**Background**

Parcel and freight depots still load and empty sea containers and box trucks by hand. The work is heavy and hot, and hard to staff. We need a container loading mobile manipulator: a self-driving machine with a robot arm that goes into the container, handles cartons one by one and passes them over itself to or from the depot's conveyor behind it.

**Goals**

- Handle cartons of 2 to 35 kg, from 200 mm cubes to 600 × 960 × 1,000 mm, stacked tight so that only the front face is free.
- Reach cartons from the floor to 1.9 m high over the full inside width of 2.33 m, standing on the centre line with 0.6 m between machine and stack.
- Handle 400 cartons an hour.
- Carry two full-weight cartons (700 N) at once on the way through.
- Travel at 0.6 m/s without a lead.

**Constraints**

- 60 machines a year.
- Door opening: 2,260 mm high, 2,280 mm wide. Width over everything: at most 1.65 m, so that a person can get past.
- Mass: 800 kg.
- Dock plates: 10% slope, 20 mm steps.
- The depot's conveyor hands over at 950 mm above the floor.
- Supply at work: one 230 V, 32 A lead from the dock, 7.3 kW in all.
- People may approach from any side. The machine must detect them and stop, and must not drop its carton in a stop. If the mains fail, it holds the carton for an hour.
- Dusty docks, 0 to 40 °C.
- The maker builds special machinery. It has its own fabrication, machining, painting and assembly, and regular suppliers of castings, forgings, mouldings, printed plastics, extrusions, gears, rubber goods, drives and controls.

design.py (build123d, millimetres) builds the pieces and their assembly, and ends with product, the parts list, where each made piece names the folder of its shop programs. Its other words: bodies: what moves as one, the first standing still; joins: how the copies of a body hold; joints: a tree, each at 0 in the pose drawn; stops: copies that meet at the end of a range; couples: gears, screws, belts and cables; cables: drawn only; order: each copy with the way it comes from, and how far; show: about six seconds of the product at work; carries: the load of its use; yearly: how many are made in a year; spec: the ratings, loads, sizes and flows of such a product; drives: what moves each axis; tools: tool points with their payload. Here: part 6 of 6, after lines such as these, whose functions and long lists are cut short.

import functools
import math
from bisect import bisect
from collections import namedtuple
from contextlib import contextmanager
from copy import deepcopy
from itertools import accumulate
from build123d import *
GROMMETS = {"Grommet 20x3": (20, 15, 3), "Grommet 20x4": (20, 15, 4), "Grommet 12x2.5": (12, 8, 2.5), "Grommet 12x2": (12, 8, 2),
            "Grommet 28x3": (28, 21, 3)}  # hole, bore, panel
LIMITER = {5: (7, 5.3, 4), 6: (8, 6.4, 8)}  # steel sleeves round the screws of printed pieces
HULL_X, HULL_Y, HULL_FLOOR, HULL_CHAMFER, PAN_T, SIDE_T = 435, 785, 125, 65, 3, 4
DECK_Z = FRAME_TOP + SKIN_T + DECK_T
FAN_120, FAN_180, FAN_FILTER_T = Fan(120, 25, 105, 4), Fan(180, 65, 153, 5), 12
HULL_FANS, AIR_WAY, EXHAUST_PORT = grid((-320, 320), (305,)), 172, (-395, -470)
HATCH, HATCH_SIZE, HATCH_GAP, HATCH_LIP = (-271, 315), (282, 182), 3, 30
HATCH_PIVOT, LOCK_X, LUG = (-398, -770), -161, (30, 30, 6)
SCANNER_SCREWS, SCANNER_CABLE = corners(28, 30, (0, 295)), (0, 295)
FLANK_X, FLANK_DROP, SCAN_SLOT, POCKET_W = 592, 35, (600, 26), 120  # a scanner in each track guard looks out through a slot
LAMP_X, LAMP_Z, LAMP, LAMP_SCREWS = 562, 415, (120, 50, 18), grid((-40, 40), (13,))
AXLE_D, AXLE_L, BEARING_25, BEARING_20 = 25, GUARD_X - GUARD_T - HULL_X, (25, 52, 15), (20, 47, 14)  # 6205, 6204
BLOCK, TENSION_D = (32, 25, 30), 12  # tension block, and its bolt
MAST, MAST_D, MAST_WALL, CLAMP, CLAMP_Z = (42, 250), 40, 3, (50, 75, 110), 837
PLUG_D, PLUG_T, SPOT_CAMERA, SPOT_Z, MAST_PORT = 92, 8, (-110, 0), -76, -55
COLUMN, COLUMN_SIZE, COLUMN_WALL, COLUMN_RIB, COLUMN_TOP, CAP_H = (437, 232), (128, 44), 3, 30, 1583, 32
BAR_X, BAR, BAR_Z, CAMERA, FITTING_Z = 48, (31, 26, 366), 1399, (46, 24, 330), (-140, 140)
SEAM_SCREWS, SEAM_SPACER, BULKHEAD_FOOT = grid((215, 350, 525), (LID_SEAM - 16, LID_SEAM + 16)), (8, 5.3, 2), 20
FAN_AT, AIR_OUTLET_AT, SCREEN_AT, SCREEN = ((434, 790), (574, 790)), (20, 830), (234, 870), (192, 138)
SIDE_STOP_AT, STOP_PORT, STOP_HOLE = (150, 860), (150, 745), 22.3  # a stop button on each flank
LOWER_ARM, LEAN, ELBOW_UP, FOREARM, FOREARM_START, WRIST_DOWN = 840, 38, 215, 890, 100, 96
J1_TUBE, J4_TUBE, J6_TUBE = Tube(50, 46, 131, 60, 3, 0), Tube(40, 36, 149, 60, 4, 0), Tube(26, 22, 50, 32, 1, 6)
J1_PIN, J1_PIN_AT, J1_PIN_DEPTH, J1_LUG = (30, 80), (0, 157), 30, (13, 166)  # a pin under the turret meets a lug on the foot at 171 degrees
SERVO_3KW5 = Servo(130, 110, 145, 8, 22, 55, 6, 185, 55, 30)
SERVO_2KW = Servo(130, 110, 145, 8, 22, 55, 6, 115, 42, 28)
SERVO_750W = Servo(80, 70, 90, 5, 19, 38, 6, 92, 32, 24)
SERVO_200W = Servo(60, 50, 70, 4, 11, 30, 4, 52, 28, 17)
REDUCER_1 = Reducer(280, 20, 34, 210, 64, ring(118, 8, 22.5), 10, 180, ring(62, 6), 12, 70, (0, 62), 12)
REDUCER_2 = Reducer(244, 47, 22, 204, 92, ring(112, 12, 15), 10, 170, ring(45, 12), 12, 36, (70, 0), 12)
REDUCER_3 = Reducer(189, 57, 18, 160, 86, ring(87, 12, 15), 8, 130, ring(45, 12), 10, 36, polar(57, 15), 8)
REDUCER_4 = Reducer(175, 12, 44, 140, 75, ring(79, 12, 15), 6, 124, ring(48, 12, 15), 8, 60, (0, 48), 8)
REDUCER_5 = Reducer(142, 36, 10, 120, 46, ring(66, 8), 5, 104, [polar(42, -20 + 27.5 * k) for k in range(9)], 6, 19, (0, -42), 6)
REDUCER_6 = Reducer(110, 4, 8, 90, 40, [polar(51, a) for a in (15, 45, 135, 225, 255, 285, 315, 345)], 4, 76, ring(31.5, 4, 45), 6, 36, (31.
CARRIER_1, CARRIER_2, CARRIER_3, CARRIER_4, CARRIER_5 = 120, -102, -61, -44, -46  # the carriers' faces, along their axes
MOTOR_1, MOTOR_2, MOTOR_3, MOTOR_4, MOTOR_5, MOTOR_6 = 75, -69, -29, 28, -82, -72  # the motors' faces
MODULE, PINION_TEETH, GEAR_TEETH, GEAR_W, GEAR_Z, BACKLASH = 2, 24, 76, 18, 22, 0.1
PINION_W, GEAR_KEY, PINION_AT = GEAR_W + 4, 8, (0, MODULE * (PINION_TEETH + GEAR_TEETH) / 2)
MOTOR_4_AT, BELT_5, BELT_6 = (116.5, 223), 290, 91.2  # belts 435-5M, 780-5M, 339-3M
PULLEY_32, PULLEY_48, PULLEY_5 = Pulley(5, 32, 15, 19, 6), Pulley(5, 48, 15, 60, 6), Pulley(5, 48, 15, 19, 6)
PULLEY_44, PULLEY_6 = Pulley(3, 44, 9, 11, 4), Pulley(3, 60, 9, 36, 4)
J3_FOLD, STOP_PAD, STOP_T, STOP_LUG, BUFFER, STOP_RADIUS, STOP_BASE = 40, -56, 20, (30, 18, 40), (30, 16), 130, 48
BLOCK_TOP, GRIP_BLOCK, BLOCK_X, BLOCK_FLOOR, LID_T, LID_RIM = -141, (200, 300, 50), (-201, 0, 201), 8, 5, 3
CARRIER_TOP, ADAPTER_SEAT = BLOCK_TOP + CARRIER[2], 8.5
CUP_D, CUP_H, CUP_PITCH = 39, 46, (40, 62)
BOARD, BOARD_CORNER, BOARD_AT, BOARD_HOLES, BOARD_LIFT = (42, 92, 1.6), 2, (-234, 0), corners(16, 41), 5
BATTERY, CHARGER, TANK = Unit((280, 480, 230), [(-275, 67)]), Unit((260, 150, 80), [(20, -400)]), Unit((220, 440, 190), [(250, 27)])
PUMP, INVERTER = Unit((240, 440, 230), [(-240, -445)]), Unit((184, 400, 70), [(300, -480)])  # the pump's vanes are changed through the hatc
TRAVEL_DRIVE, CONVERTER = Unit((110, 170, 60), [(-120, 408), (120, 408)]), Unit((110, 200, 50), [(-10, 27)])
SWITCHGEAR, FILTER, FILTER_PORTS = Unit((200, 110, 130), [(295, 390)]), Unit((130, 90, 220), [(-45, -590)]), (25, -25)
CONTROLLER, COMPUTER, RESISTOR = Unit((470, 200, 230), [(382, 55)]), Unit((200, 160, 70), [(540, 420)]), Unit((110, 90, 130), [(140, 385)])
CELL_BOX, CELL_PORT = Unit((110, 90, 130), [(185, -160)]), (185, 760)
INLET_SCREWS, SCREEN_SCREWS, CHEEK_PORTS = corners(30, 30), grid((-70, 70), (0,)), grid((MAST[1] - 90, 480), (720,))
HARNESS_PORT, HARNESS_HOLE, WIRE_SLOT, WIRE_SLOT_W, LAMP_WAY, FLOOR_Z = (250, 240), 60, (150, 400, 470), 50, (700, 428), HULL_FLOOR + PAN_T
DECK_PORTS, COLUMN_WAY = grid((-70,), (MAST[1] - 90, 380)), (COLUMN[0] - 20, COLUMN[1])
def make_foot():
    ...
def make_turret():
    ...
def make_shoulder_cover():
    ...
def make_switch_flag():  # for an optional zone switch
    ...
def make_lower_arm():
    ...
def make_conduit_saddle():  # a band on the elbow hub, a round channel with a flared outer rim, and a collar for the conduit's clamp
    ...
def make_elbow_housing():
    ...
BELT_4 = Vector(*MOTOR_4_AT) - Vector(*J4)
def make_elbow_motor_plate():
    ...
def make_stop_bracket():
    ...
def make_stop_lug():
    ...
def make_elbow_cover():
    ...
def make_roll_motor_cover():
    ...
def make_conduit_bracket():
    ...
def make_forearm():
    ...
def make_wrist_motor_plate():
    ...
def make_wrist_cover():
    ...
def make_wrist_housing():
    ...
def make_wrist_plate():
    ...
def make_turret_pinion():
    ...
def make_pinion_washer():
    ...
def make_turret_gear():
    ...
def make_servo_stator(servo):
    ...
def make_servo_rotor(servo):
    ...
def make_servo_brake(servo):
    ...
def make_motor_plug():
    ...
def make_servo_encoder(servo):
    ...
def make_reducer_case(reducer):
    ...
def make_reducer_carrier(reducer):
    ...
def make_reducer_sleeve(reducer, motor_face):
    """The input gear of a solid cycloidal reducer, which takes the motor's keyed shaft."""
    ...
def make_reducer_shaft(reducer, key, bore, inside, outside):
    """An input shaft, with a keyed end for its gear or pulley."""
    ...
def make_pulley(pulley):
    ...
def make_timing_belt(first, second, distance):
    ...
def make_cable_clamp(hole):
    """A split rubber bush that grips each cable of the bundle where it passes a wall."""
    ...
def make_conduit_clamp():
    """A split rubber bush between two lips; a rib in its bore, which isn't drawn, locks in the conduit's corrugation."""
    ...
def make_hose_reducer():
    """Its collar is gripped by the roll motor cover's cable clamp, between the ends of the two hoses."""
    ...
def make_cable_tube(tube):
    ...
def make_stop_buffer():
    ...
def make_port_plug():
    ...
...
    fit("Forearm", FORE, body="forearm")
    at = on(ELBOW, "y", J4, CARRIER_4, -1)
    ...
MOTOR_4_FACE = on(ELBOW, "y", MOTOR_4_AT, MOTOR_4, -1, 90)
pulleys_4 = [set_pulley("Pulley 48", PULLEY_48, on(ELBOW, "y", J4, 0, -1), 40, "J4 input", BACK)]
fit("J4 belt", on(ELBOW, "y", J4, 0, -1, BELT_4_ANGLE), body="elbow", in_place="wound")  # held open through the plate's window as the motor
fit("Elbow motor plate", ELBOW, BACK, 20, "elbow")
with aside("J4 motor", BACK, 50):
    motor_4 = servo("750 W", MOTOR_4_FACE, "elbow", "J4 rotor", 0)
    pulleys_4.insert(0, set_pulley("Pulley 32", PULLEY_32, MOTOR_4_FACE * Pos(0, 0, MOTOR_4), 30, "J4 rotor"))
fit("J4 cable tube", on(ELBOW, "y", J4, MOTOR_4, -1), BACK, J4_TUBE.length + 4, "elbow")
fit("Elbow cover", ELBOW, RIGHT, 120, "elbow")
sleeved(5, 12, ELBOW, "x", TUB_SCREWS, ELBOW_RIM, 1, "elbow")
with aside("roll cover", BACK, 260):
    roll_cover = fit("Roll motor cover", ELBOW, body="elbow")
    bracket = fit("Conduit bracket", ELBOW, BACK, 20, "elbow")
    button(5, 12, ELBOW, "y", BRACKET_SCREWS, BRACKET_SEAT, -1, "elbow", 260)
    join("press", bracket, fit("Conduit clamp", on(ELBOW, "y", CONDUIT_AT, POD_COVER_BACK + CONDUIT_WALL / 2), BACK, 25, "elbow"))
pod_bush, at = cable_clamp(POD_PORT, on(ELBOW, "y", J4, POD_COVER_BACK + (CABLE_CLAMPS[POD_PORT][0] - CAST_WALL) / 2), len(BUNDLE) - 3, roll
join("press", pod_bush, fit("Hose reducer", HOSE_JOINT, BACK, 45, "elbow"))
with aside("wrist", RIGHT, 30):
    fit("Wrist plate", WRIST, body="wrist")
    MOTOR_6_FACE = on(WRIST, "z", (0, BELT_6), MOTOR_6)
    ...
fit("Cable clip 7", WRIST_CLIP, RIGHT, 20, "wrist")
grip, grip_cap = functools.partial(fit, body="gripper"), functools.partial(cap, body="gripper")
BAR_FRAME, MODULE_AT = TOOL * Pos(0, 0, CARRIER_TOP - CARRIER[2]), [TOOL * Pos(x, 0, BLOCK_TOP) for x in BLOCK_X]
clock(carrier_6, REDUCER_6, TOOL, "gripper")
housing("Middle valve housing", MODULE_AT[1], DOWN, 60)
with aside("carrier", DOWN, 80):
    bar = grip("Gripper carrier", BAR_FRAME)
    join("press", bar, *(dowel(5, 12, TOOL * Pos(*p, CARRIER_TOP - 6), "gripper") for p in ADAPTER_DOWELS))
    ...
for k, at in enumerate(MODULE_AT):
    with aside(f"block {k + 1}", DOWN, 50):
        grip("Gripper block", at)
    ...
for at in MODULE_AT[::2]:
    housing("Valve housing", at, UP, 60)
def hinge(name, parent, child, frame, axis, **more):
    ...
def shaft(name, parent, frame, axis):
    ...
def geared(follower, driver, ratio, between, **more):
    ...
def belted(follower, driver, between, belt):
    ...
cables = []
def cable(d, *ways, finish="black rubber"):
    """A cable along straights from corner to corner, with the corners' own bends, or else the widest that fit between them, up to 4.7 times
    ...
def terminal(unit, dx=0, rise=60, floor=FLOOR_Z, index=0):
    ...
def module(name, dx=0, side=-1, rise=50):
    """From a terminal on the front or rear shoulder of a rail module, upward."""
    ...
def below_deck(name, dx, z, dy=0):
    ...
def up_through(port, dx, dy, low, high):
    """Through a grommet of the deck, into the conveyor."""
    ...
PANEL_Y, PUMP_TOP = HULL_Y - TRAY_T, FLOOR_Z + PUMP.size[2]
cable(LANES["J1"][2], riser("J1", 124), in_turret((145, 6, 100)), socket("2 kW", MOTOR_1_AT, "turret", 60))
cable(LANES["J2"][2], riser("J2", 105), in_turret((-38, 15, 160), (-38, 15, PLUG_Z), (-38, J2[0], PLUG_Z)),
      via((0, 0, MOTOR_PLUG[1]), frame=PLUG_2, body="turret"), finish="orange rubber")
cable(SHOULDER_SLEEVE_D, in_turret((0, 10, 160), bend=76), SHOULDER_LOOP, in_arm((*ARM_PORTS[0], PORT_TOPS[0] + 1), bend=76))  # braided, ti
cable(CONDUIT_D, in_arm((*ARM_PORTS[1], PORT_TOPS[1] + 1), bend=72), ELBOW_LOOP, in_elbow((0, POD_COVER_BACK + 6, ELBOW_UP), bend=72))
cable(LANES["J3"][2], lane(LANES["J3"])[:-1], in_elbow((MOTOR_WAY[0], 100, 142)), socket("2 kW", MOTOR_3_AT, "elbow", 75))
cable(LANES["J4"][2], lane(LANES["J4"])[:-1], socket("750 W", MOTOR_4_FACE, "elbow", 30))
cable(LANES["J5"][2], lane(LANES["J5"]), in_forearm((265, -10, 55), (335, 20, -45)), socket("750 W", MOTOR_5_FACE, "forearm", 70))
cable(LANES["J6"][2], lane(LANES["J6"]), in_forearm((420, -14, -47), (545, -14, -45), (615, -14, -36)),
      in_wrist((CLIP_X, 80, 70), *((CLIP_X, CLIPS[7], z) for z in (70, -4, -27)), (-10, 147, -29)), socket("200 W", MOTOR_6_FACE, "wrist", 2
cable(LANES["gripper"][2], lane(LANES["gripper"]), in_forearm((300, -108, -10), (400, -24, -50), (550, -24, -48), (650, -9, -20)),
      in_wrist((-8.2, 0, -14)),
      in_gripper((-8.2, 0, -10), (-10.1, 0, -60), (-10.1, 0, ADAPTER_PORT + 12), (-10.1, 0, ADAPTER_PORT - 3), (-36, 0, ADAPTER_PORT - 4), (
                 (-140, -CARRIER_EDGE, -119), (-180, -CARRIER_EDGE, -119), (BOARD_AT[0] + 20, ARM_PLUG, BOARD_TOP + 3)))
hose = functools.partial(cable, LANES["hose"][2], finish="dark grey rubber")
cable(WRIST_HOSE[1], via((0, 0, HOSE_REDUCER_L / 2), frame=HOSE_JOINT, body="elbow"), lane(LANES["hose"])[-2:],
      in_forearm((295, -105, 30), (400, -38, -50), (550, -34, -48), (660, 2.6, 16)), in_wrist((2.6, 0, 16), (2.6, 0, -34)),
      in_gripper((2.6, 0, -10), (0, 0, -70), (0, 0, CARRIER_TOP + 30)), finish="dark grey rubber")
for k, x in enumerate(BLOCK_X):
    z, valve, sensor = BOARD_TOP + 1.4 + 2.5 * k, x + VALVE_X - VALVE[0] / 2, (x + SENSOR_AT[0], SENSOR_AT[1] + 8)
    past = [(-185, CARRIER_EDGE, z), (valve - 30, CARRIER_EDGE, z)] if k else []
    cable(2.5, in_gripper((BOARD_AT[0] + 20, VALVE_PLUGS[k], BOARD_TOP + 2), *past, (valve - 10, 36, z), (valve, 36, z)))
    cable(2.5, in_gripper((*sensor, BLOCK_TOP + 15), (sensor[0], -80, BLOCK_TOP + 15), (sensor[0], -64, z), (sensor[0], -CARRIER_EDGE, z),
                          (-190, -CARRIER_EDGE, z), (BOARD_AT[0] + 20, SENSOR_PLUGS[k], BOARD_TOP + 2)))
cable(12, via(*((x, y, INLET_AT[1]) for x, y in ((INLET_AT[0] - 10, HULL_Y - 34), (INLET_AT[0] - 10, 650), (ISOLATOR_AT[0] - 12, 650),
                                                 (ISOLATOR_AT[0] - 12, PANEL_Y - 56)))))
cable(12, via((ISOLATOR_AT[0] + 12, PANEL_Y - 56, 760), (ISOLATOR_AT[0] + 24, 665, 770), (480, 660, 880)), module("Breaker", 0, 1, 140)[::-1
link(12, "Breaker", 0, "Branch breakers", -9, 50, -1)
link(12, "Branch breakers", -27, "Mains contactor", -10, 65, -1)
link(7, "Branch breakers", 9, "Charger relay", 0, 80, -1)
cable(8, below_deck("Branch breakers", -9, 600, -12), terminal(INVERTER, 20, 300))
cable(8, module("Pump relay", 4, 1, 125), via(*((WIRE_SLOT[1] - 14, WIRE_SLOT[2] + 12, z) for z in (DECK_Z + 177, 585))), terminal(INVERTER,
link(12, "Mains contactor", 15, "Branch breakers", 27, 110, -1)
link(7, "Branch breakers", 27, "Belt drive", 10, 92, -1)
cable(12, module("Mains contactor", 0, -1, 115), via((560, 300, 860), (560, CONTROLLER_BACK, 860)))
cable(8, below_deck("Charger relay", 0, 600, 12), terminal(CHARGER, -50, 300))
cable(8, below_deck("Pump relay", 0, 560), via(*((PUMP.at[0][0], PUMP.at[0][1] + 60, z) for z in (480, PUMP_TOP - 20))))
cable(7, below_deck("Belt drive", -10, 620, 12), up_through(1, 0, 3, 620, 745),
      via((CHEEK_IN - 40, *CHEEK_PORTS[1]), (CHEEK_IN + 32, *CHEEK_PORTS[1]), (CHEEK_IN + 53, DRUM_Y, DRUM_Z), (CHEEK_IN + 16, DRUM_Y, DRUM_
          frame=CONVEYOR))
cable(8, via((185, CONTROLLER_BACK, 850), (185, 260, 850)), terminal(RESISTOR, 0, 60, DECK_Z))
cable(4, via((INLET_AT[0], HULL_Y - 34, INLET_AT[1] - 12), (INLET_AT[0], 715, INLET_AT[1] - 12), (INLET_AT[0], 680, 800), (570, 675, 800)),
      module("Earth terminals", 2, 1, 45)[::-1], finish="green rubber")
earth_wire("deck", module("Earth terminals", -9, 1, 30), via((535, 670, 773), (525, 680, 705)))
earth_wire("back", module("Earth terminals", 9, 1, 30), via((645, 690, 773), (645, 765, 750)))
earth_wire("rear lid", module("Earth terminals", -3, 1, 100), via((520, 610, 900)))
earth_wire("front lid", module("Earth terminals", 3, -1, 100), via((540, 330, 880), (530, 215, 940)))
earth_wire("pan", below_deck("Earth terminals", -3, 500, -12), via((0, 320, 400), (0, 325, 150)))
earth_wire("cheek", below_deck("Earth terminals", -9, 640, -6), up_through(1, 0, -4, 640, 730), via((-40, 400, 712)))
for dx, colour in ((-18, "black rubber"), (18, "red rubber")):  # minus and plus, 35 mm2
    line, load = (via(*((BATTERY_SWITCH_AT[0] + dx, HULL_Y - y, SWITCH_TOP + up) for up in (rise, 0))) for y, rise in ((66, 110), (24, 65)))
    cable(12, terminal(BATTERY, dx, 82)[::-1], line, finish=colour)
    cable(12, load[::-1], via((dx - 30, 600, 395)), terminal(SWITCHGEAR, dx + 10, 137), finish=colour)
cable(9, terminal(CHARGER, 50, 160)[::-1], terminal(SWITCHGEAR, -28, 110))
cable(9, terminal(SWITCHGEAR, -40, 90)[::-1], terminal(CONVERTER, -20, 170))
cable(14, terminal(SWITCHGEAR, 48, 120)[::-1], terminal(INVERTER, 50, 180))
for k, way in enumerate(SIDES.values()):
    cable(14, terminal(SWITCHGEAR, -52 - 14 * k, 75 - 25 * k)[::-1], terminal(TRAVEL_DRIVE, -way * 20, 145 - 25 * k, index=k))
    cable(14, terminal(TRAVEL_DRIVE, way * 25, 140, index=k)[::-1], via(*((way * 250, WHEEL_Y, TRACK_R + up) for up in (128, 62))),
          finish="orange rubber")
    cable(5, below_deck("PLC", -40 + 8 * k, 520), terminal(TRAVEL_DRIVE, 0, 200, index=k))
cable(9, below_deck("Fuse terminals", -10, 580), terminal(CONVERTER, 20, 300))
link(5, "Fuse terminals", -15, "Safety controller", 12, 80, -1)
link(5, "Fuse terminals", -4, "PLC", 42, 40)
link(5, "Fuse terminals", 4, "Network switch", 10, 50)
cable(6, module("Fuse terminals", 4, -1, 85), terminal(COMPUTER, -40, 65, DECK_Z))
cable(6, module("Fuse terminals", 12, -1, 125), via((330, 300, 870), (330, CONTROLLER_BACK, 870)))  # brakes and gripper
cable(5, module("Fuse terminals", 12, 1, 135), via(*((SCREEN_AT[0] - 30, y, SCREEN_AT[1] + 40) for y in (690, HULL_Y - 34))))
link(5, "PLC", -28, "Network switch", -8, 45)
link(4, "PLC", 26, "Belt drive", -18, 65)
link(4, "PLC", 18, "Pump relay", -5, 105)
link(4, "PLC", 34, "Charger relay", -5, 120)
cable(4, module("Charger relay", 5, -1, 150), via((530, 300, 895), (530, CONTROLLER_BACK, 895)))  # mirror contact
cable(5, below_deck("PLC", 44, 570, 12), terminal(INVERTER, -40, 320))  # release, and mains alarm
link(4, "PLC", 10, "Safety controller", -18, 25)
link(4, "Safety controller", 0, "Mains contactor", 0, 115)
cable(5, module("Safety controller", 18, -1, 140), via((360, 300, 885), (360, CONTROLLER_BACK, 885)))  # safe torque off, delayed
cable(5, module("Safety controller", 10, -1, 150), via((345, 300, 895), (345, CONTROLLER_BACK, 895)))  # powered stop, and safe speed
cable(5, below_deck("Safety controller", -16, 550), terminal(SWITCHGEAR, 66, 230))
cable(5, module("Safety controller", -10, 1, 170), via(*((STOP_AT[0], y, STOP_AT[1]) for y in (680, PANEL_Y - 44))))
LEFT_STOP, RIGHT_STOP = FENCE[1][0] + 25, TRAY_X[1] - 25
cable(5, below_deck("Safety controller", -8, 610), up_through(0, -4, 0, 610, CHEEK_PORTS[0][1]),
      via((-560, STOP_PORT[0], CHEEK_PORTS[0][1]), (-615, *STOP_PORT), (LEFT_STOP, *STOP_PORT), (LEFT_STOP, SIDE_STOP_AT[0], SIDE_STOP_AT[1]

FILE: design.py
cable(5, module("Safety controller", -10, -1, 160), via((RIGHT_STOP, 320, 900), *((RIGHT_STOP, SIDE_STOP_AT[0] + dy, SIDE_STOP_AT[1]) for dy in (90, 15))))
cable(6, via((CELL_PORT[0], CELL_BOX.at[0][1] + CELL_BOX.size[1] / 2, CELL_PORT[1]), (CELL_PORT[0], CONTROLLER_BACK - CONTROLLER.size[1], CELL_PORT[1])))
for way in SIDES.values():  # the flank scanners' leads rise between hull and track
    cable(6, below_deck("Safety controller", 4 + 12 * way, 460),
          via(*((way * x, 0, z) for x, z in ((340, LAMP_WAY[1]), (HULL_X + 27, LAMP_WAY[1]), (HULL_X + 12, 380), (HULL_X + 12, SCANNER_CABLE[1] - FLANK_DROP),
                                             (FLANK_X + PAN_T, SCANNER_CABLE[1] - FLANK_DROP)))))
for k, end in enumerate((-1, 1)):
    cable(6, below_deck("Safety controller", 9 * k, 500), via((0, end * 640, 500), *((0, end * y, SCANNER_CABLE[1]) for y in (700, HULL_Y + PAN_T))))
    for way in (-1, 1):
        cable(4, below_deck("PLC", 2 + 10 * k + 3 * way, 480),
              via((way * 380, end * LAMP_WAY[0], LAMP_WAY[1]), *((way * LAMP_X, end * y, LAMP_WAY[1]) for y in (LAMP_WAY[0], HULL_Y))))
    cable(3, module("PLC", -20 + 10 * k, 1, 120), via(*((FAN_AT[k][0], PANEL_Y - 12, FAN_AT[k][1] + up) for up in (85, 60))))
    cable(4, below_deck("PLC", -22 + 8 * k, 540, 12), via(*((HULL_FANS[k][0], HULL_Y - 55, z) for z in (470, HULL_FANS[k][1] + FAN_180.size / 2))))
cable(6, module("Network switch", 1, 1, 135), via(*((SCREEN_AT[0], y, SCREEN_AT[1] + 40) for y in (690, HULL_Y - 34))))
cable(7, module("Network switch", 12, -1, 100), terminal(COMPUTER, 0, 80, DECK_Z))
cable(6, module("Network switch", 5, -1, 140), via((200, 300, 885), (200, CONTROLLER_BACK, 885)))
for name, dx, x in (("PLC", 24, 6 - BAR_X), ("Network switch", -12, 0), ("PLC", 32, BAR_X - 6)):  # up the column
    z, way = BAR_Z - DECK_Z - 100, (COLUMN_WAY[0] - COLUMN[0] + x / 12, -2 if x else 4)
    cable(5, below_deck(name, dx, 620, -12), via((*way, -70), (*way, 60), (x - 6 * (x == 0), 10, 300), (x - 6 * (x == 0), 10, z - 30), (x, 10, z),
                                                 (x, -COLUMN_SIZE[1] / 2, z), frame=POST))
TO_LIDAR, TO_CAMERA = [(3, 0, 0)], [(-2, 0, MAST_PORT), (-50, 0, MAST_PORT), (-72, 0, SPOT_Z - 11), (SPOT_CAMERA[0] + 15, 0, SPOT_Z - 11)]
for head in (TO_LIDAR, TO_CAMERA):  # up the mast
    dx = head[0][0]
    y, z = CHEEK_PORTS[0][0] + dx, CHEEK_PORTS[0][1]
    cable(4, below_deck("Network switch", dx - 4, 630, 12), up_through(0, 3, dx, 630, z), via((MAST[0] + dx, y, z), (MAST[0] + dx, MAST[1], z)),
          via(*head, frame=HEAD))


def copies(name, piece):
    return [at * piece for at in places[name]]


if __name__ == "__main__":
    assembly = Compound(children=[
        *copies("Hull pan", make_hull_pan()),  # Hull pan
        *copies("Hull side", make_hull_side()),  # Hull side
        *copies("Gearbox doubler", make_gearbox_doubler()),  # Gearbox doubler
        *copies("Hatch lug", make_hatch_lug()),  # Hatch lug
        *copies("Hatch stop", make_hatch_stop()),  # Hatch stop
        *copies("Fascia tube", make_fascia_tube()),  # Fascia tube
        *copies("Cord anchor", make_cord_anchor()),  # Cord anchor
        *copies("Tension block", make_tension_block()),  # Tension block
        *copies("Lower rail", make_lower_rail()),  # Lower rail
        *copies("Guard lug", make_guard_lug()),  # Guard lug
        *copies("Fender", make_fender()),  # Fender
        *copies("Frame post", make_frame_post()),  # Frame post
        *copies("Upper end tube", make_upper_end_tube()),  # Upper end tube
        *copies("Upper rail", make_upper_rail()),  # Upper rail
        *copies("Deck bearer", make_deck_bearer()),  # Deck bearer
        *copies("Seat beam", make_seat_beam()),  # Seat beam
        *copies("Seat gusset", make_seat_gusset()),  # Seat gusset
        *copies("Arm seat", make_arm_seat()),  # Arm seat
        *copies("Rivet nut", make_rivet_nut()),  # Rivet nut
        *copies("Grommet 20x4", make_grommet(*GROMMETS["Grommet 20x4"])),  # Grommet 20x4
        *copies("Grommet 12x2.5", make_grommet(*GROMMETS["Grommet 12x2.5"])),  # Grommet 12x2.5
        *copies("Earth stud", make_earth_stud()),  # Earth stud
        *copies("Earth lug", make_earth_lug()),  # Earth lug
        *copies("Earth nut", make_earth_nut()),  # Earth nut
        *copies("Clinch nut M6", make_clinch_nut(6)),  # Clinch nut M6
        *copies("Scanner hood", make_scanner_hood()),  # Scanner hood
        *copies("Scanner", make_scanner()),  # Scanner
        *copies("Cap screw M5x16", make_cap_screw(5, 16)),  # Cap screw M5x16
        *copies("Lamp housing", make_lamp_housing()),  # Lamp housing
        *copies("Lamp lens", make_lamp_lens()),  # Lamp lens
        *copies("Cap screw M5x12", make_cap_screw(5, 12)),  # Cap screw M5x12
        *copies("Hull fan", make_fan(FAN_180)),  # Hull fan
        *copies("Fan filter", make_fan_filter()),  # Fan filter
        *copies("Button screw M5x25", make_button_screw(5, 25)),  # Button screw M5x25
        *copies("Battery isolator", make_battery_isolator()),  # Battery isolator
        *copies("Battery isolator handle", make_battery_isolator_handle()),  # Battery isolator handle
        *copies("Button screw M5x20", make_button_screw(5, 20)),  # Button screw M5x20
        *copies("Grommet 28x3", make_grommet(*GROMMETS["Grommet 28x3"])),  # Grommet 28x3
        *copies("Hatch", make_hatch()),  # Hatch
        *copies("Hatch pivot", make_hatch_pivot()),  # Hatch pivot
        *copies("Lock barrel", make_lock_barrel()),  # Lock barrel
        *copies("Lock plug", make_lock_plug()),  # Lock plug
        *copies("Lock nut", make_lock_nut()),  # Lock nut
        *copies("Lock cam", make_lock_cam()),  # Lock cam
        *copies("Travel gearmotor", make_travel_gearmotor()),  # Travel gearmotor
        *copies("Travel output", make_travel_output()),  # Travel output
        *copies("Cap screw M10x30", make_cap_screw(10, 30)),  # Cap screw M10x30
        *copies("Sprocket hub", make_sprocket_hub()),  # Sprocket hub
        *copies("Wheel disc", make_wheel_disc()),  # Wheel disc
        *copies("Wheel rim", make_wheel_rim()),  # Wheel rim
        *copies("Sprocket", make_sprocket()),  # Sprocket
        *copies("Hub end plate", make_hub_end_plate()),  # Hub end plate
        *copies("Cap screw M12x30", make_cap_screw(12, 30)),  # Cap screw M12x30
        *copies("Idler hub", make_idler_hub()),  # Idler hub
        *copies("Axle", make_axle()),  # Axle
        *copies("Bearing 6205 inner ring", make_inner_ring(BEARING_25)),  # Bearing 6205 inner ring
        *copies("Bearing 6205 outer ring", make_outer_ring(BEARING_25)),  # Bearing 6205 outer ring
        *copies("Axle sleeve", make_axle_sleeve()),  # Axle sleeve
        *copies("Idler guide", make_idler_guide()),  # Idler guide
        *copies("Cap screw M10x25", make_cap_screw(10, 25)),  # Cap screw M10x25
        *copies("Road roller", make_road_roller()),  # Road roller
        *copies("Track", make_track()),  # Track
        *copies("Jam nut", make_nut(TENSION_D)),  # Jam nut
        *copies("Hexagon bolt M12x180", make_hexagon_bolt(12, 180)),  # Hexagon bolt M12x180
        *copies("Left track guard", make_left_track_guard()),  # Left track guard
        *copies("Scanner pocket", make_scanner_pocket()),  # Scanner pocket
        *copies("Button screw M10x20", make_button_screw(10, 20)),  # Button screw M10x20
        *copies("Right track guard", make_right_track_guard()),  # Right track guard
        *copies("Vacuum pump", make_vacuum_pump()),  # Vacuum pump
        *copies("Button screw M6x12", make_button_screw(6, 12)),  # Button screw M6x12
        *copies("Inverter", make_unit(INVERTER, 12)),  # Inverter
        *copies("Switchgear", make_unit(SWITCHGEAR)),  # Switchgear
        *copies("Vacuum filter", make_vacuum_filter()),  # Vacuum filter
        *copies("Charger", make_unit(CHARGER, 16)),  # Charger
        *copies("Battery", make_unit(BATTERY)),  # Battery
        *copies("Vacuum tank", make_vacuum_tank()),  # Vacuum tank
        *copies("Converter", make_unit(CONVERTER, 8)),  # Converter
        *copies("Travel drive", make_unit(TRAVEL_DRIVE, 8)),  # Travel drive
        *copies("End bumper", make_end_bumper()),  # End bumper
        *copies("Side bumper", make_side_bumper()),  # Side bumper
        *copies("Bumper corner", make_bumper_corner()),  # Bumper corner
        *copies("End stripe", make_end_stripe()),  # End stripe
        *copies("Corner pad", make_corner_pad()),  # Corner pad
        *copies("Side stripe", make_side_stripe()),  # Side stripe
        *copies("Deck", make_deck()),  # Deck
        *copies("Clinch nut M5", make_clinch_nut(5)),  # Clinch nut M5
        *copies("Grommet 20x3", make_grommet(*GROMMETS["Grommet 20x3"])),  # Grommet 20x3
        *copies("Edge trim", make_edge_trim()),  # Edge trim

        *copies("Arm controller", make_unit(CONTROLLER)),  # Arm controller
        *copies("Computer", make_unit(COMPUTER, 14)),  # Computer
        *copies("Brake resistor", make_unit(RESISTOR, 8)),  # Brake resistor
        *copies("Encoder battery box", make_cell_box()),  # Encoder battery box
        *copies("Mounting rail", make_mounting_rail()),  # Mounting rail
        *copies("Button screw M5x8", make_button_screw(5, 8)),  # Button screw M5x8
        *copies("Network switch", make_rail_module("Network switch")),  # Network switch
        *copies("PLC", make_rail_module("PLC")),  # PLC
        *copies("Safety controller", make_rail_module("Safety controller")),  # Safety controller
        *copies("Fuse terminals", make_rail_module("Fuse terminals")),  # Fuse terminals
        *copies("Belt drive", make_rail_module("Belt drive")),  # Belt drive
        *copies("Pump relay", make_rail_module("Pump relay")),  # Pump relay
        *copies("Charger relay", make_rail_module("Charger relay")),  # Charger relay
        *copies("Mains contactor", make_rail_module("Mains contactor")),  # Mains contactor
        *copies("Branch breakers", make_rail_module("Branch breakers")),  # Branch breakers
        *copies("Breaker", make_rail_module("Breaker")),  # Breaker
        *copies("Earth terminals", make_rail_module("Earth terminals")),  # Earth terminals
        *copies("Button screw M6x20", make_button_screw(6, 20)),  # Button screw M6x20
        *copies("Bay cover", make_bay_cover()),  # Bay cover
        *copies("Apron", make_apron()),  # Apron
        *copies("Button screw M6x10", make_button_screw(6, 10)),  # Button screw M6x10
        *copies("Right cheek", make_right_cheek()),  # Right cheek
        *copies("Cheek rail", make_cheek_rail()),  # Cheek rail
        *copies("Mast clamp", make_mast_clamp()),  # Mast clamp
        *copies("Cap screw M6x16", make_cap_screw(6, 16)),  # Cap screw M6x16
        *copies("Conveyor brace", make_conveyor_brace()),  # Conveyor brace
        *copies("Button screw M5x10", make_button_screw(5, 10)),  # Button screw M5x10
        *copies("Nose roller", make_nose_roller()),  # Nose roller
        *copies("Nose hub", make_nose_hub()),  # Nose hub
        *copies("Nose shaft", make_nose_shaft()),  # Nose shaft
        *copies("Bearing 6204 inner ring", make_inner_ring(BEARING_20)),  # Bearing 6204 inner ring
        *copies("Bearing 6204 outer ring", make_outer_ring(BEARING_20)),  # Bearing 6204 outer ring
        *copies("Nose spacer", make_nose_spacer()),  # Nose spacer
        *copies("Drum motor stator", make_drum_motor_stator()),  # Drum motor stator
        *copies("Drum motor shell", make_drum_motor_shell()),  # Drum motor shell
        *copies("Slider bed", make_slider_bed()),  # Slider bed
        *copies("Bed rib", make_bed_rib()),  # Bed rib
        *copies("Conveyor belt", make_conveyor_belt()),  # Conveyor belt
        *copies("Left cheek", make_left_cheek()),  # Left cheek
        *copies("Hexagon bolt M12x90", make_hexagon_bolt(12, 90)),  # Hexagon bolt M12x90
        *copies("Cap screw M6x12", make_cap_screw(6, 12)),  # Cap screw M6x12
        *copies("Side fence", make_side_fence()),  # Side fence
        *copies("Fence cap", make_fence_cap()),  # Fence cap
        *copies("Fence spacer", make_fence_spacer()),  # Fence spacer
        *copies("Stop button", make_stop_button()),  # Stop button
        *copies("Stop contacts", make_stop_contacts()),  # Stop contacts
        *copies("Button screw M6x60", make_button_screw(6, 60)),  # Button screw M6x60
        *copies("Mast", make_mast()),  # Mast
        *copies("Mast flange", make_mast_flange()),  # Mast flange
        *copies("Cap screw M6x30", make_cap_screw(6, 30)),  # Cap screw M6x30
        *copies("Tray front", make_tray_front()),  # Tray front
        *copies("Tray panel", make_tray_panel()),  # Tray panel
        *copies("Bulkhead", make_bulkhead()),  # Bulkhead
        *copies("Cabinet back", make_cabinet_back()),  # Cabinet back
        *copies("Roof bar", make_roof_bar()),  # Roof bar
        *copies("Roof seal", make_roof_seal()),  # Roof seal
        *copies("Bulkhead seal", make_bulkhead_seal()),  # Bulkhead seal
        *copies("Seam spacer", make_sleeve(*SEAM_SPACER)),  # Seam spacer
        *copies("Left tray wall", make_left_tray_wall()),  # Left tray wall
        *copies("Tray liner", make_tray_liner()),  # Tray liner
        *copies("Right tray wall", make_right_tray_wall()),  # Right tray wall
        *copies("Clinch nut M4", make_clinch_nut(4)),  # Clinch nut M4
        *copies("Grommet 12x2", make_grommet(*GROMMETS["Grommet 12x2"])),  # Grommet 12x2
        *copies("Fan", make_fan(FAN_120)),  # Fan
        *copies("Button screw M4x12", make_button_screw(4, 12)),  # Button screw M4x12
        *copies("Isolator knob", make_isolator_knob()),  # Isolator knob
        *copies("Isolator", make_isolator()),  # Isolator
        *copies("Touch panel", make_touch_panel()),  # Touch panel
        *copies("Touch panel clamp", make_touch_panel_clamp()),  # Touch panel clamp
        *copies("Cap screw M4x10", make_cap_screw(4, 10)),  # Cap screw M4x10
        *copies("Mains inlet", make_mains_inlet()),  # Mains inlet
        *copies("Cap screw M4x12", make_cap_screw(4, 12)),  # Cap screw M4x12
        *copies("Column foot", make_column_foot()),  # Column foot
        *copies("Column", make_column()),  # Column
        *copies("Column seal", make_column_seal()),  # Column seal
        *copies("Front lid", make_front_lid()),  # Front lid
        *copies("Rear lid", make_rear_lid()),  # Rear lid
        *copies("Light bar", make_light_bar()),  # Light bar
        *copies("Depth camera", make_depth_camera()),  # Depth camera
        *copies("Column cap", make_column_cap()),  # Column cap
        *copies("Screw sleeve M6", make_sleeve(*LIMITER[6])),  # Screw sleeve M6
        *copies("Cap screw M6x20", make_cap_screw(6, 20)),  # Cap screw M6x20
        *copies("Mast hood", make_mast_hood()),  # Mast hood
        *copies("Mast lidar", make_mast_lidar()),  # Mast lidar
        *copies("Cap screw M5x20", make_cap_screw(5, 20)),  # Cap screw M5x20
        *copies("Belt camera", make_belt_camera()),  # Belt camera
        *copies("Dowel 10x24", make_dowel(10, 24)),  # Dowel 10x24
        *copies("Cable clamp 60", make_cable_clamp(60)),  # Cable clamp 60
        *copies("Foot", make_foot()),  # Foot
        *copies("O-ring 80x3", make_o_ring(80, 3)),  # O-ring 80x3
        *copies("Turret", make_turret()),  # Turret
        *copies("Cable clamp 56", make_cable_clamp(56)),  # Cable clamp 56
        *copies("Shaft seal", make_shaft_seal()),  # Shaft seal
        *copies("Dowel 30x80", make_dowel(*J1_PIN)),  # Dowel 30x80
        *copies("O-ring 210x3", make_o_ring(210, 3)),  # O-ring 210x3
        *copies("J1 reducer case", make_reducer_case(REDUCER_1)),  # J1 reducer case
        *copies("J1 reducer carrier", make_reducer_carrier(REDUCER_1)),  # J1 reducer carrier
        *copies("J1 reducer input", make_reducer_shaft(REDUCER_1, GEAR_KEY, 56, (10, 64), (76, 94))),  # J1 reducer input
        *copies("Turret gear", make_turret_gear()),  # Turret gear
        *copies("Dowel 12x28", make_dowel(12, 28)),  # Dowel 12x28
        *copies("Cap screw M10x35", make_cap_screw(10, 35)),  # Cap screw M10x35
        *copies("O-ring 110x2", make_o_ring(110, 2)),  # O-ring 110x2
        *copies("Servo 2 kW stator", make_servo_stator(SERVO_2KW)),  # Servo 2 kW stator
        *copies("Servo 2 kW rotor", make_servo_rotor(SERVO_2KW)),  # Servo 2 kW rotor
        *copies("Servo 2 kW brake", make_servo_brake(SERVO_2KW)),  # Servo 2 kW brake
        *copies("Servo 2 kW encoder", make_servo_encoder(SERVO_2KW)),  # Servo 2 kW encoder
        *copies("Turret pinion", make_turret_pinion()),  # Turret pinion
        *copies("Pinion washer", make_pinion_washer()),  # Pinion washer
        *copies("Button screw M8x16", make_button_screw(8, 16)),  # Button screw M8x16
        *copies("Cap screw M8x25", make_cap_screw(8, 25)),  # Cap screw M8x25
        *copies("Grease nipple", make_grease_nipple()),  # Grease nipple
        *copies("Drain plug", make_drain_plug()),  # Drain plug
        *copies("Switch flag", make_switch_flag()),  # Switch flag
        *copies("Button screw M5x12", make_button_screw(5, 12)),  # Button screw M5x12
        *copies("Cap screw M12x40", make_cap_screw(12, 40)),  # Cap screw M12x40
        *copies("J1 cable tube", make_cable_tube(J1_TUBE)),  # J1 cable tube
        *copies("Cap screw M16x40", make_cap_screw(16, 40)),  # Cap screw M16x40
        *copies("Lower arm", make_lower_arm()),  # Lower arm
        *copies("Cable clamp 44", make_cable_clamp(44)),  # Cable clamp 44
        *copies("J2 reducer case", make_reducer_case(REDUCER_2)),  # J2 reducer case
        *copies("J2 reducer carrier", make_reducer_carrier(REDUCER_2)),  # J2 reducer carrier
        *copies("J2 reducer input", make_reducer_sleeve(REDUCER_2, CARRIER_2 - MOTOR_2)),  # J2 reducer input
        *copies("Cap screw M10x40", make_cap_screw(10, 40)),  # Cap screw M10x40
        *copies("J3 reducer case", make_reducer_case(REDUCER_3)),  # J3 reducer case
        *copies("J3 reducer carrier", make_reducer_carrier(REDUCER_3)),  # J3 reducer carrier
        *copies("J3 reducer input", make_reducer_sleeve(REDUCER_3, CARRIER_3 - MOTOR_3)),  # J3 reducer input
        *copies("Cap screw M8x30", make_cap_screw(8, 30)),  # Cap screw M8x30
        *copies("Dowel 8x20", make_dowel(8, 20)),  # Dowel 8x20
        *copies("Conduit saddle", make_conduit_saddle()),  # Conduit saddle
        *copies("Conduit clamp", make_conduit_clamp()),  # Conduit clamp
        *copies("Cap screw M12x35", make_cap_screw(12, 35)),  # Cap screw M12x35
        *copies("Servo 3.5 kW stator", make_servo_stator(SERVO_3KW5)),  # Servo 3.5 kW stator
        *copies("Servo 3.5 kW rotor", make_servo_rotor(SERVO_3KW5)),  # Servo 3.5 kW rotor
        *copies("Servo 3.5 kW brake", make_servo_brake(SERVO_3KW5)),  # Servo 3.5 kW brake
        *copies("Servo 3.5 kW encoder", make_servo_encoder(SERVO_3KW5)),  # Servo 3.5 kW encoder
        *copies("Motor plug", make_motor_plug()),  # Motor plug
        *copies("Shoulder cover", make_shoulder_cover()),  # Shoulder cover
        *copies("Elbow housing", make_elbow_housing()),  # Elbow housing
        *copies("Port plug", make_port_plug()),  # Port plug
        *copies("Stop bracket", make_stop_bracket()),  # Stop bracket
        *copies("Stop lug", make_stop_lug()),  # Stop lug
        *copies("Stop buffer", make_stop_buffer()),  # Stop buffer
        *copies("Forearm", make_forearm()),  # Forearm
        *copies("J4 reducer case", make_reducer_case(REDUCER_4)),  # J4 reducer case
        *copies("J4 reducer carrier", make_reducer_carrier(REDUCER_4)),  # J4 reducer carrier
        *copies("J4 reducer input", make_reducer_shaft(REDUCER_4, 6, 46, (0, REDUCER_4.length), (-54, -34))),  # J4 reducer input
        *copies("Cap screw M6x25", make_cap_screw(6, 25)),  # Cap screw M6x25
        *copies("Cap screw M6x55", make_cap_screw(6, 55)),  # Cap screw M6x55
        *copies("J5 reducer case", make_reducer_case(REDUCER_5)),  # J5 reducer case
        *copies("J5 reducer carrier", make_reducer_carrier(REDUCER_5)),  # J5 reducer carrier
        *copies("J5 reducer input", make_reducer_shaft(REDUCER_5, 6, 0, (4, 46), (50, 70))),  # J5 reducer input
        *copies("Dowel 6x16", make_dowel(6, 16)),  # Dowel 6x16
        *copies("Wrist motor plate", make_wrist_motor_plate()),  # Wrist motor plate
        *copies("Servo 750 W stator", make_servo_stator(SERVO_750W)),  # Servo 750 W stator
        *copies("Servo 750 W rotor", make_servo_rotor(SERVO_750W)),  # Servo 750 W rotor
        *copies("Servo 750 W brake", make_servo_brake(SERVO_750W)),  # Servo 750 W brake
        *copies("Servo 750 W encoder", make_servo_encoder(SERVO_750W)),  # Servo 750 W encoder
        *copies("Cap screw M5x14", make_cap_screw(5, 14)),  # Cap screw M5x14
        *copies("Pulley 32", make_pulley(PULLEY_32)),  # Pulley 32
        *copies("Set screw M4x4", make_set_screw(4, 4)),  # Set screw M4x4
        *copies("Wrist pulley 48", make_pulley(PULLEY_5)),  # Wrist pulley 48
        *copies("J5 belt", make_timing_belt(PULLEY_32, PULLEY_5, BELT_5)),  # J5 belt
        *copies("Wrist cover", make_wrist_cover()),  # Wrist cover
        *copies("Screw sleeve M5", make_sleeve(*LIMITER[5])),  # Screw sleeve M5
        *copies("Cap screw M5x25", make_cap_screw(5, 25)),  # Cap screw M5x25
        *copies("Pulley 48", make_pulley(PULLEY_48)),  # Pulley 48
        *copies("J4 belt", make_timing_belt(PULLEY_48, PULLEY_32, BELT_4.length)),  # J4 belt
        *copies("Elbow motor plate", make_elbow_motor_plate()),  # Elbow motor plate
        *copies("Button screw M5x16", make_button_screw(5, 16)),  # Button screw M5x16
        *copies("J4 cable tube", make_cable_tube(J4_TUBE)),  # J4 cable tube
        *copies("Elbow cover", make_elbow_cover()),  # Elbow cover
        *copies("Roll motor cover", make_roll_motor_cover()),  # Roll motor cover
        *copies("Conduit bracket", make_conduit_bracket()),  # Conduit bracket
        *copies("Cap screw M5x10", make_cap_screw(5, 10)),  # Cap screw M5x10
        *copies("Cable clamp 48", make_cable_clamp(48)),  # Cable clamp 48
        *copies("Hose reducer", make_hose_reducer()),  # Hose reducer
        *copies("Wrist plate", make_wrist_plate()),  # Wrist plate
        *copies("Servo 200 W stator", make_servo_stator(SERVO_200W)),  # Servo 200 W stator
        *copies("Servo 200 W rotor", make_servo_rotor(SERVO_200W)),  # Servo 200 W rotor
        *copies("Servo 200 W brake", make_servo_brake(SERVO_200W)),  # Servo 200 W brake
        *copies("Servo 200 W encoder", make_servo_encoder(SERVO_200W)),  # Servo 200 W encoder
        *copies("Cap screw M4x16", make_cap_screw(4, 16)),  # Cap screw M4x16
        *copies("Nut M4", make_nut(4)),  # Nut M4
        *copies("J6 reducer case", make_reducer_case(REDUCER_6)),  # J6 reducer case
        *copies("J6 reducer carrier", make_reducer_carrier(REDUCER_6)),  # J6 reducer carrier
        *copies("J6 reducer input", make_reducer_shaft(REDUCER_6, 4, 29, (8, 40), (41, 55.5))),  # J6 reducer input
        *copies("Pulley 44", make_pulley(PULLEY_44)),  # Pulley 44
        *copies("Hollow pulley 60", make_pulley(PULLEY_6)),  # Hollow pulley 60
        *copies("J6 belt", make_timing_belt(PULLEY_6, PULLEY_44, BELT_6)),  # J6 belt
        *copies("Wrist housing", make_wrist_housing()),  # Wrist housing
        *copies("J6 cable tube", make_cable_tube(J6_TUBE)),  # J6 cable tube
        *copies("Button screw M4x6", make_button_screw(4, 6)),  # Button screw M4x6
        *copies("Cap screw M4x35", make_cap_screw(4, 35)),  # Cap screw M4x35
        *copies("Cable clip 7", make_cable_clip(7)),  # Cable clip 7
        *copies("Tool adapter", make_tool_adapter()),  # Tool adapter
        *copies("Middle valve housing", make_middle_valve_housing()),  # Middle valve housing
        *copies("End cap", make_end_cap()),  # End cap
        *copies("Button screw M4x10", make_button_screw(4, 10)),  # Button screw M4x10
        *copies("Gripper carrier", make_gripper_carrier()),  # Gripper carrier
        *copies("Dowel 5x12", make_dowel(5, 12)),  # Dowel 5x12
        *copies("Hose nipple", make_hose_nipple()),  # Hose nipple
        *copies("Zone valve", make_zone_valve()),  # Zone valve
        *copies("Cap screw M4x20", make_cap_screw(4, 20)),  # Cap screw M4x20
        *copies("Valve silencer", make_valve_silencer()),  # Valve silencer
        *copies("Cable clip 5", make_cable_clip(5)),  # Cable clip 5
        *copies("Board spacer", make_sleeve(6, 3.2, BOARD_LIFT)),  # Board spacer
        *copies("Valve board", make_valve_board()),  # Valve board
        *copies("Cap screw M3x12", make_cap_screw(3, 12)),  # Cap screw M3x12
        *copies("Carrier gasket", make_carrier_gasket()),  # Carrier gasket
        *copies("Gripper block", make_gripper_block()),  # Gripper block
        *copies("Suction cup", make_suction_cup()),  # Suction cup
        *copies("Block gasket", make_block_gasket()),  # Block gasket
        *copies("Block lid", make_block_lid()),  # Block lid
        *copies("Pressure sensor", make_pressure_sensor()),  # Pressure sensor
        *copies("Button screw M6x35", make_button_screw(6, 35)),  # Button screw M6x35
        *copies("Valve housing", make_valve_housing()),  # Valve housing
        *copies("Cap screw M5x65", make_cap_screw(5, 65)),  # Cap screw M5x65
    ])

product = {
    "name": "Container loading mobile manipulator",
    "yearly": 60,
    "pieces": pieces,

    "bodies": bodies,
    "joins": joins,
    "joints": [
        # The controller's safe axis limits keep the arm clear of tray, mast and column; J1 and the elbow's fold have stops beyond them.
        # A 35 kg carton 400 deep, held by its side, asks 230 N m of J5 (or of J4, rolled), and tilts J6's bearing by 180 and J4's by 810, or 1300 in a stop.
        # At full reach it asks 2030 N m of J2, whose brake holds 4275.
        # J2 ends 1 degree behind the travel pose, and comes there at 20 degrees a second at most: after 6 the arm would meet the mast's hood.
        hinge("J1", "chassis", "turret", TURRET, UP, range=[-170, 170]),
        hinge("J2", "turret", "lower arm", ARM, RIGHT, range=[-1, LEAN + 135]),
        hinge("J3", "lower arm", "elbow", ELBOW, RIGHT, range=[-200, J3_FOLD]),
        hinge("J4", "elbow", "forearm", FORE, FRONT, range=[-180, 180]),
        hinge("J5", "forearm", "wrist", WRIST, RIGHT, range=[-210, 30]),
        hinge("J6", "wrist", "gripper", TOOL, DOWN, range=[-360, 360]),
        shaft("J1 input", "turret", TURRET, UP), shaft("J1 rotor", "turret", MOTOR_1_AT, UP),
        shaft("J2 rotor", "turret", MOTOR_2_AT, RIGHT), shaft("J3 rotor", "elbow", MOTOR_3_AT, RIGHT),
        shaft("J4 input", "elbow", FORE, FRONT), shaft("J4 rotor", "elbow", MOTOR_4_FACE, FRONT),
        shaft("J5 input", "forearm", WRIST, RIGHT), shaft("J5 rotor", "forearm", MOTOR_5_FACE, RIGHT),
        shaft("J6 input", "wrist", TOOL, DOWN), shaft("J6 rotor", "wrist", MOTOR_6_FACE, DOWN),
        shaft("drum", "chassis", TAIL, LEFT), shaft("nose roller", "chassis", NOSE, LEFT),
        *wheel_joints,
        hinge("hatch", "chassis", "hatch", Pos(*HATCH_PIVOT, HATCH[1]), DOWN, range=[0, 95], after={"lock": 90}),
        hinge("lock", "hatch", "lock", LOCK, FRONT, range=[0, 90], holds_by=["Lock barrel-1", "Lock plug-1"])],
    "stops": [{"joint": "hatch", "at": 0, "between": ["Hatch-1", "Hatch stop-1"]}],
    "couples": [
        geared("J1 input", "J1", 36.75, [input_1, carrier_1], unit=True),
        geared("J1 rotor", "J1 input", -GEAR_TEETH / PINION_TEETH, ["Turret pinion-1", "Turret gear-1"]),
        geared("J2 rotor", "J2", 171, [input_2, case_2], unit=True),
        geared("J3 rotor", "J3", -141, [input_3, carrier_3], unit=True),
        geared("J4 input", "J4", 100, [input_4, case_4], unit=True), belted("J4 rotor", "J4 input", pulleys_4, "J4 belt-1"),
        geared("J5 input", "J5", -100, [input_5, carrier_5], unit=True), belted("J5 rotor", "J5 input", pulleys_5, "J5 belt-1"),
        geared("J6 input", "J6", -80, [input_6, carrier_6], unit=True), belted("J6 rotor", "J6 input", pulleys_6, "J6 belt-1"),
        belted("nose roller", "drum", [roller, drum[1]], "Conveyor belt-1"),
        *track_couples],
    "drives": [
        {"joint": "J1", "by": motor_1, "rated": 890, "peak": 2600, "speed": 150, "brake": True},
        {"joint": "J2", "by": motor_2, "rated": 2200, "peak": 4000, "speed": 130, "brake": True},
        {"joint": "J3", "by": motor_3, "rated": 900, "peak": 2250, "speed": 150, "brake": True},
        {"joint": "J4", "by": motor_4, "rated": 265, "peak": 800, "speed": 220, "brake": True},
        {"joint": "J5", "by": motor_5, "rated": 265, "peak": 433, "speed": 220, "brake": True},
        {"joint": "J6", "by": motor_6, "rated": 50, "peak": 137, "speed": 300, "brake": True},
        {"joint": "drum", "by": drum, "rated": 18, "peak": 36, "speed": 640},
        *track_drives],
    "tools": [{"on": "Gripper block-2", "at": world(TOOL, (0, 0, BLOCK_TOP - GRIP_BLOCK[2] - CUP_H)), "payload_kg": 35}],
    "cables": cables,
    "order": stack[0],
    "show": [
        {"move": {"J2": 58, "J3": -66, "J5": -82}, "seconds": 1.3},
        {"move": {"J1": -20, "J2": 40, "J3": -48, "J4": 20, "J5": -70, "J6": -30}, "seconds": 0.8},
        {"move": {"J1": -85, "J2": 20, "J3": 5, "J4": 0, "J5": -25, "J6": -85}, "seconds": 1.3},
        {"move": {"J2": 24, "J3": -20, "J5": -4, "drum": 900}, "seconds": 1.2},
        {"move": {"J1": 0, "J2": 24, "J3": -20, "J5": -4, "J6": 0, "drum": 1500}, "seconds": 1.1},
        {"move": {"J2": 0, "J3": 0, "J5": 0, "left sprocket": 90, "right sprocket": 90}, "seconds": 0.9}],
    "carries": [{"on": ["Slider bed-1"], "newtons": 700}],  # two cartons
    "spec": {"grams": 800000, "volts": 230, "watts": 7300,
             "flows": [{"of": "air", "bar": -0.6, "in": world(MODULE_AT[1], (0, 0, -GRIP_BLOCK[2] - 8)), "out": world(TOOL, (0, 0, CARRIER_TOP + 25)),
                        "bore": 3}]},
}
